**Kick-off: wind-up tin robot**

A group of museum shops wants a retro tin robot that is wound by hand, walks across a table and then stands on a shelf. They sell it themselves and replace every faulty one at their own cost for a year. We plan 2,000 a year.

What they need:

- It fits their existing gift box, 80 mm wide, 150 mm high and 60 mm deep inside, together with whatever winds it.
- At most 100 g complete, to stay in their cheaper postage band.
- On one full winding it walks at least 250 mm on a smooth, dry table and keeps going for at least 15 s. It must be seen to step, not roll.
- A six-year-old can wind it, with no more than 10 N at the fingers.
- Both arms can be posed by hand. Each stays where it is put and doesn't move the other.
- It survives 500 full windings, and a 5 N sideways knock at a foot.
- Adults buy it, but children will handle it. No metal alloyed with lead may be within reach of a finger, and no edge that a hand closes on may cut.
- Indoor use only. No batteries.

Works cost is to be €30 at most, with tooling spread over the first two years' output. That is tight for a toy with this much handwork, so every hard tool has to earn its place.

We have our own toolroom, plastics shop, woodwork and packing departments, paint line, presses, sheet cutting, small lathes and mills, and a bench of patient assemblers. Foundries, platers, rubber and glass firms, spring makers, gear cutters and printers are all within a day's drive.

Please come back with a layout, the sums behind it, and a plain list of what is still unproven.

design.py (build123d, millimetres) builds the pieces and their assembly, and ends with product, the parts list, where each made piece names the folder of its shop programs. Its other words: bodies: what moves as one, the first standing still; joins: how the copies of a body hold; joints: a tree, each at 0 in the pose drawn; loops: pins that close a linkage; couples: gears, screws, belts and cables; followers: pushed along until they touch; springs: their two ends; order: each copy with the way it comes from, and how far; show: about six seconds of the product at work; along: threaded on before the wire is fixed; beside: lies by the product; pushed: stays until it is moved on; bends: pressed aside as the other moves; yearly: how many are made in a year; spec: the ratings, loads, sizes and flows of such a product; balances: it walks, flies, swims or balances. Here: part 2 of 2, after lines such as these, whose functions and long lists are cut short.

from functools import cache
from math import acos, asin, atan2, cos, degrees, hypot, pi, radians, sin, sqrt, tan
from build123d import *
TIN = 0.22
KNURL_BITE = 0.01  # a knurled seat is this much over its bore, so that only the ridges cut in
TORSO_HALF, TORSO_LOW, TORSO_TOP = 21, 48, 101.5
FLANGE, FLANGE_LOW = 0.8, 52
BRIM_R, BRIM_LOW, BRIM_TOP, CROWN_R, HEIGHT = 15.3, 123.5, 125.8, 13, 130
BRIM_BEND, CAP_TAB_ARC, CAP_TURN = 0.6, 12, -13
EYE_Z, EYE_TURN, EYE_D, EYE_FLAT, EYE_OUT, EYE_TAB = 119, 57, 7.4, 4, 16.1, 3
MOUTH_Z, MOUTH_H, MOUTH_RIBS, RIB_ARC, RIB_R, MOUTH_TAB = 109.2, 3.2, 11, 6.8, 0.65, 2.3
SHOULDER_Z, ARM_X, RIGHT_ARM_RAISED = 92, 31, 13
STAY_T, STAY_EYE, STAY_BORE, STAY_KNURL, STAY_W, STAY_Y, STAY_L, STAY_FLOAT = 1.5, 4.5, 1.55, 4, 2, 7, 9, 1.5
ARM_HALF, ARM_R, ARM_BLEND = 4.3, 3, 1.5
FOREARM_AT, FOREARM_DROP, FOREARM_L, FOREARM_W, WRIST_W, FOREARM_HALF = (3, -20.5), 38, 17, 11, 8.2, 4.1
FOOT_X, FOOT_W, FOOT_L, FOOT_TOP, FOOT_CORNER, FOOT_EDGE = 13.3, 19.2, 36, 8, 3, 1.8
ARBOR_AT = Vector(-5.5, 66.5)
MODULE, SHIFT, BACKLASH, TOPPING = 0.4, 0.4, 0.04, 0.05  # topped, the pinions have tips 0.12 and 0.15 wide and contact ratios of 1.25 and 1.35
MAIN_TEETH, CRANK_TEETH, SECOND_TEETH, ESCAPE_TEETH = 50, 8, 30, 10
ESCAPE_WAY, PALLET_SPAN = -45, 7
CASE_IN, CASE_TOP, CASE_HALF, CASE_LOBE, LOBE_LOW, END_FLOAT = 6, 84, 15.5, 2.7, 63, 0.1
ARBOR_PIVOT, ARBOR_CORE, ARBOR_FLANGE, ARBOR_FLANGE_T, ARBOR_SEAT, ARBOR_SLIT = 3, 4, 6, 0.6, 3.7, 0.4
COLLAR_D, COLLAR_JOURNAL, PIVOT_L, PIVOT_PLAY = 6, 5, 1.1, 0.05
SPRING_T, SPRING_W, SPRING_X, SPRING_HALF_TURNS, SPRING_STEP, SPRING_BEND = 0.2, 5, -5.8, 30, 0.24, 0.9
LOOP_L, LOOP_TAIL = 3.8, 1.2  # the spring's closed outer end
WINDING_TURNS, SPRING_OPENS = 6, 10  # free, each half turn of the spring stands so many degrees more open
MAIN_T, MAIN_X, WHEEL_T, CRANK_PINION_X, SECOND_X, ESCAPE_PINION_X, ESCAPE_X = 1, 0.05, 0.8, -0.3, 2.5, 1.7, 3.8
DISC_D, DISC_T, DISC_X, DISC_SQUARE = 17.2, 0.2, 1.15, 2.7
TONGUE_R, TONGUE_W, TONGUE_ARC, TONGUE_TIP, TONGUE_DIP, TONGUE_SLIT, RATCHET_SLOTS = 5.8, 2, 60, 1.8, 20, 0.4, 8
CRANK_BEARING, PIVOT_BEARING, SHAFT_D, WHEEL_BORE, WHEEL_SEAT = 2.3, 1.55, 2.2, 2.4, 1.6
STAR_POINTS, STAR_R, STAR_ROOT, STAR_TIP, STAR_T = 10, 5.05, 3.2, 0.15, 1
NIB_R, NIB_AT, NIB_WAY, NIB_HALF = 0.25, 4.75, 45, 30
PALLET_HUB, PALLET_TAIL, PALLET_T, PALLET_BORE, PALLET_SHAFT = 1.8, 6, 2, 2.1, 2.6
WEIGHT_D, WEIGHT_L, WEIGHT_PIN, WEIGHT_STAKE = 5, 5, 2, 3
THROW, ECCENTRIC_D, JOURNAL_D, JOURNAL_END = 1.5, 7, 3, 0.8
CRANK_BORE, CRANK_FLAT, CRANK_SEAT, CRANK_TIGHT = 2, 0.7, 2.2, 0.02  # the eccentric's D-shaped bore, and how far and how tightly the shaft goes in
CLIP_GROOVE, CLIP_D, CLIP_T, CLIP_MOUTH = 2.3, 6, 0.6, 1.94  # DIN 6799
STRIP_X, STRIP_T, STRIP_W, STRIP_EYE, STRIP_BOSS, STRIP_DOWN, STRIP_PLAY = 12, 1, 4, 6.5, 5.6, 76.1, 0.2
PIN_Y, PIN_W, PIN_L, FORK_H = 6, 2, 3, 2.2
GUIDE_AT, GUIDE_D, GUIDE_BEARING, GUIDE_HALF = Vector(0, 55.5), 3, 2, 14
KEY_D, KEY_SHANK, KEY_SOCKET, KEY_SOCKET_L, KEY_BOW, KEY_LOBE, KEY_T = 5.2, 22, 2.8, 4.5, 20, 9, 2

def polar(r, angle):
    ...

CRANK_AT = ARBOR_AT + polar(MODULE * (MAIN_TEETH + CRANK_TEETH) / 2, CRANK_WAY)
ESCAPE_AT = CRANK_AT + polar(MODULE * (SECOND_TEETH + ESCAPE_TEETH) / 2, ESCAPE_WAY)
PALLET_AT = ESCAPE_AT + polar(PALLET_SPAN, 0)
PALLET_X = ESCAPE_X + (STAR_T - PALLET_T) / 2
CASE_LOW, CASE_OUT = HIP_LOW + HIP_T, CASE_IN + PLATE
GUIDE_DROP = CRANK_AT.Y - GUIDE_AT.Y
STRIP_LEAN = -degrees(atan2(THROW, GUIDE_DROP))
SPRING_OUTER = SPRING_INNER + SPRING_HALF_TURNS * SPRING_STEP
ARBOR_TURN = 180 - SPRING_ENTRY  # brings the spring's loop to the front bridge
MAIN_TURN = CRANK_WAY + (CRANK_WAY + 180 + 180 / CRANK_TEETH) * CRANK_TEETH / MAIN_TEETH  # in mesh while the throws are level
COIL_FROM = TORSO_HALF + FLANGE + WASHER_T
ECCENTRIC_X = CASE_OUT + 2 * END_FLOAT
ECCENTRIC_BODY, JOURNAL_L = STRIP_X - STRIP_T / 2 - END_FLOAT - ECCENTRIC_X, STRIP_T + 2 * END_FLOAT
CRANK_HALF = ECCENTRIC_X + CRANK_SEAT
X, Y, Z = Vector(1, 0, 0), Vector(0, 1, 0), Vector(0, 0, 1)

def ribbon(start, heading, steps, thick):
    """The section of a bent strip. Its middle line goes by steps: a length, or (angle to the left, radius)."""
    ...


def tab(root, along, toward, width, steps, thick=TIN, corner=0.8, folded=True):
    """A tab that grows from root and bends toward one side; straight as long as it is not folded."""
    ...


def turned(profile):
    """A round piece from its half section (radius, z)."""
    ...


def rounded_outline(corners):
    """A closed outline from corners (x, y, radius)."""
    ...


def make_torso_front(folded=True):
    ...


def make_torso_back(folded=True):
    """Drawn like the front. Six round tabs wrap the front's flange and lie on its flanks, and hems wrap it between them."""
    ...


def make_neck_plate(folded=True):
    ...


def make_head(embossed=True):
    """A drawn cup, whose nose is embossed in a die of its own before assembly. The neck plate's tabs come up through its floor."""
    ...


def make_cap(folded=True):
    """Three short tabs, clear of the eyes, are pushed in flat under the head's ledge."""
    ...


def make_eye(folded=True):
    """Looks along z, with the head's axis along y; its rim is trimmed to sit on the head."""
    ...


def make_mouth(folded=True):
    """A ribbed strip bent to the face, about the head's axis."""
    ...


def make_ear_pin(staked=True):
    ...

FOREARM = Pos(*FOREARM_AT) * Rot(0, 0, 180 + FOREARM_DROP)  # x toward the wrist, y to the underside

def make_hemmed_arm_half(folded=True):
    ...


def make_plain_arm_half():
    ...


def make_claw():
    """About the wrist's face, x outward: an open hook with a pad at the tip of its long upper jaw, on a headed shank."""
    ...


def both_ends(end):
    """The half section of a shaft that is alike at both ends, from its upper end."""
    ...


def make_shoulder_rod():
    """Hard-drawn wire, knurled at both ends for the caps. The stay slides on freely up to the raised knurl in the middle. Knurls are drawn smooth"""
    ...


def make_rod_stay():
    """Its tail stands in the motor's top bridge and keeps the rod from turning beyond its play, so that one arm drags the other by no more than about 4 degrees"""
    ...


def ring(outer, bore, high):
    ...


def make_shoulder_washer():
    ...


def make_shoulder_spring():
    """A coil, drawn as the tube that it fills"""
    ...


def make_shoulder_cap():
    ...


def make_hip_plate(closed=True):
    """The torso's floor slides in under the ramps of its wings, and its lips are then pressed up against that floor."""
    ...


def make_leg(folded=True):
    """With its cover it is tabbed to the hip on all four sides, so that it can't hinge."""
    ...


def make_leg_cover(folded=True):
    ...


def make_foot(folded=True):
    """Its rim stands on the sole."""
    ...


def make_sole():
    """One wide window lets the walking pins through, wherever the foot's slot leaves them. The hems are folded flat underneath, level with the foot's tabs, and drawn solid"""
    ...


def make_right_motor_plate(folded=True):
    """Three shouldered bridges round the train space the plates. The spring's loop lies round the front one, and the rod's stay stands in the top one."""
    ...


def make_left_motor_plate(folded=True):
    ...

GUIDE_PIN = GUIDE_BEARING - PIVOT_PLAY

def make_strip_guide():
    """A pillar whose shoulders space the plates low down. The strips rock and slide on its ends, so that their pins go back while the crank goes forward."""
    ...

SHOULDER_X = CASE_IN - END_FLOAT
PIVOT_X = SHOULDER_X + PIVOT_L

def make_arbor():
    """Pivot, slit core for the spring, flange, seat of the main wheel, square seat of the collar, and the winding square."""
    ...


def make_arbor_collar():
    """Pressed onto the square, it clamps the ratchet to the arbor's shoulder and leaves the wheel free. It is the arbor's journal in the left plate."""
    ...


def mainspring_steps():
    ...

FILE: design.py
def make_mainspring():
    """Drawn run down, 0.8 turn from slack; one end lies in the arbor's slit, the other is a closed loop round the front bridge."""
    with BuildPart() as part:
        extrude(ribbon((0.2 - ARBOR_CORE / 2, 0), 0, mainspring_steps(), SPRING_T), SPRING_W, dir=Z)
    return part.part


def gear_radii(teeth, shift):
    return MODULE * (teeth / 2 + shift - 1.25), MODULE * (teeth / 2 + shift + 1) - TOPPING * (shift > 0)


def gear_outline(teeth, shift):
    """Involute teeth of 20 degrees, the first on +x."""
    pressure = radians(20)
    base, (root, tip) = MODULE * teeth / 2 * cos(pressure), gear_radii(teeth, shift)
    thick = (pi / 2 + 2 * shift * tan(pressure) - BACKLASH / MODULE) / teeth + tan(pressure) - pressure

    def half(r):
        roll = acos(min(base / r, 1))
        return degrees(thick - tan(roll) + roll)

    start = max(root, base)
    flank = (start, (start + tip) / 2, tip)
    with BuildSketch() as sketch:
        with BuildLine():
            for k in range(teeth):
                at, following = 360 * k / teeth, 360 * (k + 1) / teeth
                for s in (-1, 1):
                    ThreePointArc(*(polar(r, at + s * half(r)) for r in flank))
                    if start > root:
                        Line(polar(root, at + s * half(root)), polar(start, at + s * half(root)))
                ThreePointArc(polar(tip, at - half(tip)), polar(tip, at), polar(tip, at + half(tip)))
                ThreePointArc(polar(root, at + half(root)), polar(root, (at + following) / 2), polar(root, following - half(root)))
        make_face()
    return sketch.sketch


def wheel(teeth, bore, wide):
    with BuildPart() as part:
        extrude(gear_outline(teeth, -SHIFT), wide, dir=Z)
        Cylinder(bore / 2, 4 * wide, mode=Mode.SUBTRACT)
    return part.part


def pinion_shaft(profile, teeth, start, end):
    """A turned shaft with a pinion cut in its largest step."""
    with BuildPart() as part:
        add(turned(profile))
        with BuildSketch(Plane.XY.offset(start)):
            Circle(MODULE * teeth)
            add(gear_outline(teeth, SHIFT), mode=Mode.SUBTRACT)
        extrude(amount=end - start, mode=Mode.SUBTRACT)
    return part.part


def pinion_steps(teeth, start, end, shaft):
    """Part of a half section: the pinion's blank, and the knurled seat with a lead-in on which a wheel is pressed up to it."""
    tip, seat = gear_radii(teeth, SHIFT)[1], (WHEEL_BORE + KNURL_BITE) / 2
    return [(shaft / 2, start), (tip, start), (tip, end), (seat, end), (seat, end + WHEEL_SEAT), (shaft / 2, end + WHEEL_SEAT + 0.4)]


TONGUE_BEND = 4.5 * DISC_T
TONGUE_REACH = (TONGUE_BEND + DISC_T / 2) * sin(radians(TONGUE_DIP)) + TONGUE_TIP * cos(radians(TONGUE_DIP))


def ratchet_slots():
    with BuildSketch() as sketch:
        with PolarLocations(TONGUE_R, RATCHET_SLOTS, ARBOR_TURN - MAIN_TURN):
            with Locations((0, TONGUE_REACH)):
                Rectangle(TONGUE_W + 0.6, TONGUE_REACH + 0.2, align=(Align.CENTER, Align.MAX))
    return sketch.sketch


def make_main_wheel():
    with BuildPart() as part:
        add(wheel(MAIN_TEETH, ARBOR_SEAT, MAIN_T))
        extrude(ratchet_slots(), MAIN_T, mode=Mode.SUBTRACT)
    return part.part


def ratchet_outline():
    """The disc with both tongues, as far as the bends at their tips."""
    with BuildSketch() as sketch:
        Circle(DISC_D / 2)
        Rectangle(DISC_SQUARE, DISC_SQUARE, mode=Mode.SUBTRACT)
        for turn in (0, 180):
            for s in (1, -1):
                r = TONGUE_R + s * (TONGUE_W + TONGUE_SLIT) / 2
                add(ribbon(polar(r, turn), turn - 90, [(-TONGUE_ARC, r)], TONGUE_SLIT), mode=Mode.SUBTRACT)
        with PolarLocations(TONGUE_R, 2):
            Rectangle(TONGUE_W + 2 * TONGUE_SLIT, TONGUE_REACH + TONGUE_SLIT, align=(Align.CENTER, Align.MIN), mode=Mode.SUBTRACT)
    return sketch.sketch


def make_ratchet_disc():
    """Its tongues push the main wheel anticlockwise, bearing near the middle of its thickness, and ride out of the slots while the key winds clockwise."""
    with BuildPart() as part:
        extrude(ratchet_outline(), DISC_T)
        for s in (1, -1):
            add(tab((s * TONGUE_R, 0, DISC_T / 2), Y * s, -Z, TONGUE_W, [(TONGUE_DIP, TONGUE_BEND), TONGUE_TIP], DISC_T, 0))
    return part.part


def with_ends(middle, end):
    """The half section of a shaft from its middle steps and its upper end, which the lower one repeats."""
    return both_ends(end)[:len(end)] + middle + end


def crank_profile():
    journal, seat = CRANK_BEARING - PIVOT_PLAY, (CRANK_BORE + CRANK_TIGHT) / 2
    end = [(journal / 2, ECCENTRIC_X), (seat, ECCENTRIC_X), (seat, CRANK_HALF - 0.4), (seat - 0.2, CRANK_HALF), (0, CRANK_HALF)]
    return with_ends(pinion_steps(CRANK_TEETH, CRANK_PINION_X, SECOND_X, journal), end)


def make_crank_shaft():
    """One piece with its pinion. Each end has a shoulder and a flat, which set the eccentrics' places and keep their throws opposed."""
    with BuildPart() as part:
        add(pinion_shaft(crank_profile(), CRANK_TEETH, CRANK_PINION_X, SECOND_X))
        with Locations([(0, CRANK_FLAT, s * (ECCENTRIC_X + CRANK_SEAT)) for s in (1, -1)]):
            Box(2 * CRANK_BORE, CRANK_BORE, 2 * CRANK_SEAT, align=(Align.CENTER, Align.MIN, Align.CENTER), mode=Mode.SUBTRACT)
    return part.part


def make_second_wheel():
    return wheel(SECOND_TEETH, WHEEL_BORE, WHEEL_T)


def pivot_end(shoulder):
    pivot = (PIVOT_BEARING - PIVOT_PLAY) / 2
    return [(shoulder / 2, SHOULDER_X), (pivot, SHOULDER_X), (pivot, PIVOT_X - 0.3), (pivot - 0.2, PIVOT_X), (0, PIVOT_X)]


def pivot_shaft_profile():
    seat = (PALLET_BORE + KNURL_BITE) / 2
    lower = [(r, -z) for r, z in pivot_end(PALLET_SHAFT)[::-1]]
    return lower + [(PALLET_SHAFT / 2, PALLET_X), (seat, PALLET_X), (seat, PALLET_X + PALLET_T + 0.1)] + pivot_end(PALLET_BORE - 0.2)


def make_pivot_shaft():
    """The pallet is pressed over a lead-in onto a knurl, up to the shoulder."""
    return turned(pivot_shaft_profile())


def escape_profile():
    return with_ends(pinion_steps(ESCAPE_TEETH, ESCAPE_PINION_X, ESCAPE_X, SHAFT_D), pivot_end(SHAFT_D))


def make_escape_pinion():
    """One piece with its shaft and pivots."""
    return pinion_shaft(escape_profile(), ESCAPE_TEETH, ESCAPE_PINION_X, ESCAPE_X)


def make_escape_wheel():
    """Pressed up to the pinion's face, which holds it square."""
    points = [(*tuple(polar(STAR_ROOT if k % 2 else STAR_R, 180 * k / STAR_POINTS))[:2], STAR_TIP) for k in range(2 * STAR_POINTS)]
    with BuildPart() as part:
        extrude(rounded_outline(points), STAR_T)
        Cylinder(WHEEL_BORE / 2, 4, mode=Mode.SUBTRACT)
    return part.part


def make_pallet():
    """An anchor whose two nibs span two and a half teeth and reach 0.35 into them, with a tail for the weight. The escape wheel lies at -x."""
    apex = polar(NIB_AT - NIB_R / sin(radians(NIB_HALF)), NIB_WAY) - X * PALLET_SPAN
    inner, outer = apex + polar(2.1, NIB_WAY - NIB_HALF), apex + polar(2.4, NIB_WAY + NIB_HALF)
    arm = [(apex.X, apex.Y, NIB_R), (inner.X, inner.Y, 0.5), (-1.2, 1, 0), (0, 0, 0), (1, 1, 0), (-0.8, 4.6, 1), (outer.X, outer.Y, 0.6)]
    with BuildPart() as part:
        with BuildSketch():
            for s in (1, -1):
                add(rounded_outline([(x, s * y, r) for x, y, r in arm]))
            Circle(PALLET_HUB)
            Polygon((-1.2, 0), (-1.2, -PALLET_TAIL), (1.6, -PALLET_TAIL), (1.6, 0), align=None)
            with Locations((0, -PALLET_TAIL)):
                Circle(WEIGHT_PIN + 0.2)
                Circle(WEIGHT_PIN / 2 + 0.05, mode=Mode.SUBTRACT)
            Circle(PALLET_BORE / 2, mode=Mode.SUBTRACT)
        extrude(amount=PALLET_T)
    return part.part


def weight_profile(staked=True):
    pin, head, body = WEIGHT_PIN / 2, WEIGHT_STAKE / 2, WEIGHT_D / 2
    top = PALLET_T + (0.5 if staked else 0.5 * (head / pin) ** 2)
    end = [(pin, PALLET_T), (head, PALLET_T), (head, top)] if staked else [(pin, top)]
    return [(0, -WEIGHT_L), (body, -WEIGHT_L), (body, -0.3), (body - 0.3, 0), (pin, 0), *end, (0, top)]


def make_pallet_weight(staked=True):
    """0.9 g at 6 mm from the pivot: the pallet rocks 80 times a second fully wound, and 50 half run down."""
    return turned(weight_profile(staked))


CLIP_X = ECCENTRIC_X + ECCENTRIC_BODY + JOURNAL_L
BORE_DEEP, BORE_PILOT, PILOT_DEEP = CRANK_SEAT + 0.2, 1.65, 3.4  # the pilot runs on past the bore, to take the broach's chips


def eccentric_profile():
    body, journal, groove = ECCENTRIC_D / 2, JOURNAL_D / 2, CLIP_GROOVE / 2
    low = ECCENTRIC_BODY + JOURNAL_L
    high = low + CLIP_T + 0.05
    top = high + JOURNAL_END
    return [(0, 0), (body, 0), (body, ECCENTRIC_BODY), (journal, ECCENTRIC_BODY), (journal, low), (groove, low), (groove, high), (journal, high), (journal, top - 0.3), (journal - 0.3, top), (0, top)]


def crank_bore():
    with BuildSketch() as sketch:
        Circle(CRANK_BORE / 2)
        with Locations((0, CRANK_FLAT)):
            Rectangle(CRANK_BORE, CRANK_BORE, align=(Align.CENTER, Align.MIN), mode=Mode.SUBTRACT)
    return sketch.sketch


PILOT_AT = Vector(-THROW, (CRANK_FLAT - CRANK_BORE / 2) / 2)


def make_eccentric():
    """About its pin, which has a groove for the clip. The blind bore beside it is drilled and then broached to a D."""
    with BuildPart() as part:
        add(turned(eccentric_profile()))
        add(Pos(PILOT_AT) * turned([(0, 0), (BORE_PILOT / 2, 0), (BORE_PILOT / 2, PILOT_DEEP), (0, PILOT_DEEP + 0.3 * BORE_PILOT)]), mode=Mode.SUBTRACT)
        extrude(Pos(-THROW, 0) * crank_bore(), BORE_DEEP, mode=Mode.SUBTRACT)
    return part.part


def make_retaining_clip():
    with BuildPart() as part:
        add(ring(CLIP_D, CLIP_GROOVE, CLIP_T))
        Box(CLIP_D, CLIP_MOUTH, 4 * CLIP_T, align=(Align.MIN, Align.CENTER, Align.CENTER), mode=Mode.SUBTRACT)
    return part.part


def make_walking_strip():
    """About its eye: the slot that rides on the guide, and below the fork with two round pins. It buckles at 115 N."""
    bar, outer, slot = PIN_L - STRIP_DOWN, PIN_Y + PIN_W / 2, GUIDE_PIN + STRIP_PLAY
    half = [(PIN_Y - PIN_W / 2, bar, 0.5), (PIN_Y - PIN_W / 2, PIN_W / 2 - STRIP_DOWN, 0), (outer, PIN_W / 2 - STRIP_DOWN, 0), (outer, bar + FORK_H, 1.5), (STRIP_W / 2, bar + FORK_H, 2), (STRIP_W / 2, 0, 0)]
    with BuildPart() as part:
        with BuildSketch():
            add(rounded_outline(half + [(-x, y, r) for x, y, r in half[::-1]]))
            with Locations((PIN_Y, PIN_W / 2 - STRIP_DOWN), (-PIN_Y, PIN_W / 2 - STRIP_DOWN)):
                Circle(PIN_W / 2)
            Circle(STRIP_EYE / 2)
            Circle((JOURNAL_D + STRIP_PLAY) / 2, mode=Mode.SUBTRACT)
            with Locations((0, -GUIDE_DROP)):
                SlotCenterToCenter(2 * THROW + 0.6, STRIP_BOSS, rotation=90)
                SlotCenterToCenter(2 * THROW + 0.6, slot, rotation=90, mode=Mode.SUBTRACT)
        extrude(amount=STRIP_T)
    return part.part


def make_key():
    """Lies flat along x, socket first, with a two-lobed bow."""
    lobe_x, lobe_y = KEY_SHANK + KEY_LOBE, (KEY_BOW - KEY_LOBE) / 2
    with BuildPart() as part:
        with BuildSketch() as bow:
            Polygon((KEY_SHANK - 1, -KEY_D / 2 + 0.6), (lobe_x - 2.5, -lobe_y - 3), (lobe_x + 1.5, -lobe_y), (lobe_x + 1.5, lobe_y), (lobe_x - 2.5, lobe_y + 3), (KEY_SHANK - 1, KEY_D / 2 - 0.6), align=None)
            with Locations((lobe_x, lobe_y), (lobe_x, -lobe_y)):
                Circle(KEY_LOBE / 2)
            fillet([v for v in bow.vertices() if v.X > KEY_SHANK and abs(v.Y) < KEY_BOW / 2 and (abs(v.Y) < 3 or v.X < lobe_x - 1)], 1)
        extrude(amount=KEY_T / 2, both=True)
        with BuildSketch():
            add(rounded_outline([(0, 0, 0), (KEY_SHANK + 4, 0, 0), (KEY_SHANK, KEY_D / 2, 3), (0, KEY_D / 2, 0.4)]))
        revolve(axis=Axis.X)
        with BuildSketch(Plane.YZ):
            RectangleRounded(KEY_SOCKET, KEY_SOCKET, 0.3)
        extrude(amount=KEY_SOCKET_L, taper=0.5, mode=Mode.SUBTRACT)
    return part.part


# ---------------------------------------------------------------- places

def across(x, at=(0, 0), turn=0):
    """Puts a piece's z along the robot's x, at (y, z), turned about it."""
    return Pos(x, *tuple(Vector(at))[:2]) * Plane.YZ.location * Rot(0, 0, turn)


def meshed(way, wheel_turn, wheel_teeth, pinion_teeth):
    """How a pinion stands that lies in this direction from its wheel."""
    return way + 180 + 180 / pinion_teeth + (way - wheel_turn) * wheel_teeth / pinion_teeth


def point(x, at):
    return [x, at.X, at.Y]


SIDES = (Rot(0, 0, 0), Rot(0, 0, 180))  # left, right
SHOULDER = Vector(0, SHOULDER_Z)
ARMS = (across(ARM_X, SHOULDER), across(-ARM_X, SHOULDER, -RIGHT_ARM_RAISED))
STAR_TURN = 180 / STAR_POINTS
LOOP_END = ARBOR_AT + Vector(-SPRING_OUTER - 2 * SPRING_BEND, LOOP_L)
STRIP_OFF = JOURNAL_L + CLIP_T + JOURNAL_END + 0.1  # so far aside, a strip is clear of its pins
WOUND = -360 * WINDING_TURNS  # clockwise as seen from the key

if __name__ == "__main__":
    key = Rot(0, 0, 90) * Rot(0, 2, 0) * make_key()
    key = Pos(FOOT_X - 1.5, FOOT_L / 2 + 3, -key.bounding_box().min.Z) * key
    eye, ear, rod_washer, coil, rod_cap = make_eye(), make_ear_pin(), make_shoulder_washer(), make_shoulder_spring(), make_shoulder_cap()
    hemmed, plain, claw = make_hemmed_arm_half(), make_plain_arm_half(), make_claw()
    leg, cover, foot, sole = make_leg(), make_leg_cover(), make_foot(), make_sole()
    eccentric, clip, strip = make_eccentric(), make_retaining_clip(), make_walking_strip()
    throw = CRANK_AT + X * THROW
    assembly = Compound(children=[
        make_torso_front(),  # Torso front
        Rot(0, 0, 180) * make_torso_back(),  # Torso back
        Pos(0, 0, TORSO_TOP) * make_neck_plate(),  # Neck plate
        make_head(),  # Head
        Rot(0, 0, CAP_TURN) * make_cap(),  # Cap
        *[Pos(0, 0, EYE_Z) * Rot(0, 0, s * EYE_TURN) * Rot(90, 0, 0) * eye for s in (1, -1)],  # Eye
        Pos(0, 0, MOUTH_Z) * make_mouth(),  # Mouth
        *[side * across(0, (0, EYE_Z)) * ear for side in SIDES],  # Ear pin
        across(0, SHOULDER) * make_shoulder_rod(),  # Shoulder rod
        across(-STAY_T / 2, SHOULDER) * make_rod_stay(),  # Rod stay
        *[side * across(TORSO_HALF + FLANGE, SHOULDER) * rod_washer for side in SIDES],  # Shoulder washer
        *[side * across(COIL_FROM, SHOULDER) * coil for side in SIDES],  # Shoulder spring
        *[side * across(ARM_X + ARM_HALF, SHOULDER) * rod_cap for side in SIDES],  # Shoulder cap
        *[arm * hemmed for arm in ARMS],  # Hemmed arm half
        *[arm * plain for arm in ARMS],  # Plain arm half
        *[arm * FOREARM * Pos(FOREARM_L, 0) * claw for arm in ARMS],  # Claw
        make_hip_plate(),  # Hip plate
        *[side * leg for side in SIDES],  # Leg
        *[side * cover for side in SIDES],  # Leg cover
        *[side * foot for side in SIDES],  # Foot
        *[side * Pos(0, 0, TIN) * sole for side in SIDES],  # Sole
        across(-CASE_OUT) * make_right_motor_plate(),  # Right motor plate
        across(CASE_IN) * make_left_motor_plate(),  # Left motor plate
        across(0, GUIDE_AT) * make_strip_guide(),  # Strip guide
        across(0, ARBOR_AT, ARBOR_TURN) * make_arbor(),  # Arbor
        across(0, ARBOR_AT, ARBOR_TURN) * make_arbor_collar(),  # Arbor collar
        across(SPRING_X, ARBOR_AT, ARBOR_TURN) * make_mainspring(),  # Mainspring
        across(MAIN_X, ARBOR_AT, MAIN_TURN) * make_main_wheel(),  # Main wheel
        across(DISC_X, ARBOR_AT, ARBOR_TURN) * make_ratchet_disc(),  # Ratchet disc
        across(0, CRANK_AT) * make_crank_shaft(),  # Crank shaft
        across(SECOND_X, CRANK_AT) * make_second_wheel(),  # Second wheel
        across(0, PALLET_AT) * make_pivot_shaft(),  # Pivot shaft
        across(0, ESCAPE_AT, meshed(ESCAPE_WAY, 0, SECOND_TEETH, ESCAPE_TEETH)) * make_escape_pinion(),  # Escape pinion
        across(ESCAPE_X, ESCAPE_AT, STAR_TURN) * make_escape_wheel(),  # Escape wheel
        across(PALLET_X, PALLET_AT) * make_pallet(),  # Pallet
        across(PALLET_X, PALLET_AT - Y * PALLET_TAIL) * make_pallet_weight(),  # Pallet weight
        *[side * across(ECCENTRIC_X, throw) * eccentric for side in SIDES],  # Eccentric
        *[side * across(CLIP_X, throw, -90) * clip for side in SIDES],  # Retaining clip
        *[side * across(STRIP_X - STRIP_T / 2, throw, STRIP_LEAN) * strip for side in SIDES],  # Walking strip
        key,  # Key
    ])

GOLD, BLUE, GREY = "#ad9450 paint", "#24365a paint", "#4a4442 paint"
STEEL, HARD_STEEL, BRASS, SOFT_BRASS, BAR = "steel DC01", "spring steel", "brass C360", "brass C260", "free-cutting steel 11SMnPb30"


def made(name, material, finish, **more):
    return {name: {"folder": name.lower().replace(" ", "_"), "material": material, "finish": finish, **more}}


def hinge(name, on, moves, x, at, **more):
    return {"name": name, "type": "hinge", "on": on, "moves": moves, "at": point(x, at), "axis": [1, 0, 0], **more}


def put(copy, way=None, travel=30):
    return {"put": [copy], "from": way, "travel": travel} if way else {"put": [copy]}


LEFT, RIGHT, BEHIND, AHEAD, ABOVE, BELOW = [1, 0, 0], [-1, 0, 0], [0, 1, 0], [0, -1, 0], [0, 0, 1], [0, 0, -1]

product = {
    "name": "Gear Bot wind-up tin robot",
    "yearly": 2000,
    "pieces": {
        **made("Torso front", STEEL, GOLD, set=True),
        **made("Torso back", STEEL, GOLD, set=True),
        **made("Neck plate", STEEL, BLUE, set=True),
        **made("Head", STEEL, GOLD),
        **made("Cap", STEEL, BLUE, set=True),
        **made("Eye", STEEL, BLUE, set=True),
        **made("Mouth", STEEL, "#6a2026 paint", set=True),
        **made("Ear pin", SOFT_BRASS, "brass", set=True),
        **made("Shoulder rod", HARD_STEEL, "nickel"),
        **made("Rod stay", STEEL, "zinc steel"),
        "Shoulder washer": {"bought": "plain washer DIN 125, 1.8 x 4.5 x 0.3", "material": "steel", "finish": "nickel"},
        **made("Shoulder spring", HARD_STEEL, "nickel"),
        **made("Shoulder cap", SOFT_BRASS, "brass"),  # unleaded, as a child can reach it
        **made("Hemmed arm half", STEEL, GREY, set=True),
        **made("Plain arm half", STEEL, GREY),
        **made("Claw", "ABS", "#f4d63a plastic"),
        **made("Hip plate", STEEL, BLUE, set=True),
        **made("Leg", STEEL, BLUE, set=True),
        **made("Leg cover", STEEL, BLUE, set=True),
        **made("Foot", STEEL, GREY, set=True),
        **made("Sole", STEEL, GREY),
        **made("Right motor plate", STEEL, "zinc steel", set=True),
        **made("Left motor plate", STEEL, "zinc steel", set=True),
        **made("Strip guide", BAR, "steel"),
        **made("Arbor", "free-cutting steel 11SMn30", "blackened steel"),  # unleaded, as a finger reaches its square
        **made("Arbor collar", BRASS, "brass"),
        **made("Mainspring", HARD_STEEL, "steel", flexible=True),
        **made("Main wheel", STEEL, "steel"),
        **made("Ratchet disc", HARD_STEEL, "steel", flexible=True),
        **made("Crank shaft", BAR, "steel"),
        **made("Second wheel", STEEL, "steel"),
        **made("Pivot shaft", BAR, "steel"),
        **made("Escape pinion", BRASS, "brass"),
        **made("Escape wheel", STEEL, "steel"),
        **made("Pallet", STEEL, "steel"),
        **made("Pallet weight", SOFT_BRASS, "brass", set=True),
        **made("Eccentric", BAR, "steel"),
        "Retaining clip": {"bought": "DIN6799 2.3"},
        **made("Walking strip", STEEL, "zinc steel"),
        **made("Key", "zinc", "zinc"),
    },
    "bodies": {
        "frame": ["Torso front-1"],
        "left arm": ["Hemmed arm half-1", "Plain arm half-1", "Claw-1"],
        "right arm": ["Hemmed arm half-2", "Plain arm half-2", "Claw-2"],
        "main wheel": ["Main wheel-1"],
        "arbor": ["Arbor-1", "Arbor collar-1", "Ratchet disc-1"],
        "crank": ["Crank shaft-1", "Second wheel-1", "Eccentric-1", "Eccentric-2", "Retaining clip-1", "Retaining clip-2"],
        "escape": ["Escape pinion-1", "Escape wheel-1"],
        "pallet": ["Pivot shaft-1", "Pallet-1", "Pallet weight-1"],
        "left strip": ["Walking strip-1"],
        "right strip": ["Walking strip-2"],
    },
    "joins": [
        ["Torso back-1", "Torso front-1", "crimp"],
        ["Cap-1", "Head-1", "crimp"],
        *[[pan, "Neck plate-1", "stake"] for pan in ("Torso front-1", "Torso back-1")],
        ["Neck plate-1", "Head-1", "stake"],
        *[[trim, "Head-1", "stake"] for trim in ("Eye-1", "Eye-2", "Mouth-1", "Ear pin-1", "Ear pin-2")],
        *[[plate, "Hip plate-1", "stake"] for plate in ("Right motor plate-1", "Left motor plate-1")],
        ["Right motor plate-1", "Left motor plate-1", "stake"],
        *[[f"{a}-{n}", f"{b}-{n}", "stake"] for n in (1, 2) for a, b in (("Hemmed arm half", "Plain arm half"), ("Leg", "Foot"), ("Leg cover", "Foot"))],
        *[[f"{a}-{n}", f"{b}-{n}", "crimp"] for n in (1, 2) for a, b in (("Leg", "Leg cover"), ("Foot", "Sole"))],
        *[[f"{piece}-{n}", "Hip plate-1", "stake"] for n in (1, 2) for piece in ("Leg", "Leg cover")],
        *[[piece, "Shoulder rod-1", "press"] for piece in ("Shoulder cap-1", "Shoulder cap-2", "Rod stay-1")],
        *[[piece, "Crank shaft-1", "press"] for piece in ("Second wheel-1", "Eccentric-1", "Eccentric-2")],
        ["Arbor collar-1", "Arbor-1", "press"],
        ["Escape wheel-1", "Escape pinion-1", "press"],
        ["Pallet-1", "Pivot shaft-1", "press"],
        ["Pallet weight-1", "Pallet-1", "stake"],
    ],
    "joints": [
        hinge("left shoulder", "frame", "left arm", ARM_X, SHOULDER, holds_by=["Shoulder spring-1", "Plain arm half-1"]),
        hinge("right shoulder", "frame", "right arm", -ARM_X, SHOULDER, holds_by=["Shoulder spring-2", "Hemmed arm half-2"]),
        hinge("run", "frame", "main wheel", MAIN_X, ARBOR_AT, after={"wind": WOUND}),  # the wheel turns on the arbor, and the arbor in the plates
        hinge("wind", "main wheel", "arbor", MAIN_X, ARBOR_AT, range=[WOUND, 0]),  # one way only, by the ratchet, and again after each run
        hinge("crank", "frame", "crank", 0, CRANK_AT),
        hinge("escape", "frame", "escape", 0, ESCAPE_AT),
        hinge("pallet", "frame", "pallet", 0, PALLET_AT, range=[-10, 10]),  # each tooth throws it over, and the next turns it back
        hinge("left strip", "crank", "left strip", STRIP_X, CRANK_AT + X * THROW),
        hinge("right strip", "crank", "right strip", -STRIP_X, CRANK_AT - X * THROW),
    ],
    "loops": [{"between": [f"{side} strip", "frame"], "type": "slot", "at": point(s * STRIP_X, GUIDE_AT), "axis": [1, 0, 0], "along": [0, s * THROW, GUIDE_DROP]} for side, s in (("left", 1), ("right", -1))],
    "couples": [
        {"follows": "crank", "drive": "run", "ratio": -MAIN_TEETH / CRANK_TEETH, "between": ["Crank shaft-1", "Main wheel-1"]},
        {"follows": "escape", "drive": "crank", "ratio": -SECOND_TEETH / ESCAPE_TEETH, "between": ["Escape pinion-1", "Second wheel-1"]},
    ],
    "followers": [{"joint": "pallet", "between": ["Pallet-1", "Escape wheel-1"], "pushed": True}],
    "bends": [["Ratchet disc-1", "Main wheel-1"]],
    "springs": [
        {"copy": "Mainspring-1", "from": ["frame", point(SPRING_X + SPRING_W / 2, LOOP_END)], "to": ["arbor", point(SPRING_X + SPRING_W / 2, ARBOR_AT)]},
        *[{"copy": f"Shoulder spring-{n}", "from": ["frame", point(s * COIL_FROM, SHOULDER)], "to": [f"{side} arm", point(s * (ARM_X - ARM_HALF), SHOULDER)]} for n, s, side in ((1, 1, "left"), (2, -1, "right"))],
    ],
    "order": [
        put("Right motor plate-1"),
        put("Mainspring-1", LEFT),
        {"group": "arbor", "steps": [put("Arbor-1"), put("Main wheel-1", LEFT), put("Ratchet disc-1", LEFT), put("Arbor collar-1", LEFT)]},
        put("@arbor", LEFT),
        {"group": "crank", "steps": [put("Crank shaft-1"), put("Second wheel-1", LEFT)]},
        put("@crank", LEFT),
        {"group": "escape", "steps": [put("Escape pinion-1"), put("Escape wheel-1", LEFT)]},
        put("@escape", LEFT),
        {"group": "pallet", "steps": [put("Pallet-1"), put("Pallet weight-1", RIGHT), put("Pivot shaft-1", RIGHT)]},
        put("@pallet", LEFT),
        put("Strip guide-1", LEFT),
        put("Left motor plate-1", LEFT),
        put("Hip plate-1", BELOW),
        put("Eccentric-1", LEFT),  # the two are pressed on toward each other, so that the plates take no load
        put("Eccentric-2", RIGHT),
        *[step for n, s in ((1, 1), (2, -1)) for step in ({"put": [f"Walking strip-{n}"], "path": [[s * STRIP_OFF, 0, 0], [0, 0, -45]]}, put(f"Retaining clip-{n}", ABOVE))],
        *[step for n, inner in ((1, RIGHT), (2, LEFT)) for step in (
            {"group": f"leg {n}", "steps": [put(f"Leg-{n}"), put(f"Leg cover-{n}", inner)]},
            put(f"@leg {n}", BELOW, 60), put(f"Foot-{n}", BELOW), put(f"Sole-{n}", BELOW))],
        {"group": "rod", "steps": [put("Shoulder rod-1"), put("Rod stay-1", LEFT, 45)]},
        put("@rod", ABOVE),
        put("Torso back-1", BEHIND),
        put("Torso front-1", AHEAD),  # then the seam's tabs and hems are wrapped, and the hip plate's lips pressed up
        put("Neck plate-1", ABOVE),  # the torso's tabs are folded from above, before the head covers them
        {"group": "head", "steps": [put("Head-1"), put("Mouth-1", AHEAD), put("Ear pin-1", LEFT), put("Ear pin-2", RIGHT),
                                    *[put(f"Eye-{n}", [s * sin(radians(EYE_TURN)), -cos(radians(EYE_TURN)), 0]) for n, s in ((1, 1), (2, -1))]]},
        put("@head", ABOVE),  # the neck plate's tabs are spread through the open top
        put("Cap-1", ABOVE),
        *[step for n, side in ((1, LEFT), (2, RIGHT)) for step in (
            put(f"Shoulder washer-{n}", side), put(f"Shoulder spring-{n}", side),
            {"group": f"arm {n}", "steps": [put(f"Hemmed arm half-{n}"), put(f"Claw-{n}", RIGHT), put(f"Plain arm half-{n}", RIGHT)]},
            put(f"@arm {n}", side), put(f"Shoulder cap-{n}", side))],
        put("Key-1", ABOVE),
    ],
    "show": [
        {"move": {"left shoulder": -70, "right shoulder": -20}, "seconds": 0.8},
        {"move": {"wind": WOUND / 2}, "seconds": 1.5},
        {"move": {"run": 540, "left shoulder": 10, "right shoulder": -110}, "seconds": 4, "steady": True},
        {"move": {"left shoulder": 0, "right shoulder": 0}, "seconds": 0.8},
    ],
    "balances": True,  # its pins lift each foot in turn; at rest it stands on both
    "beside": ["Key-1"],
    "spec": {
        "grams": 92,
        "size": [75, None, HEIGHT],
    },
}
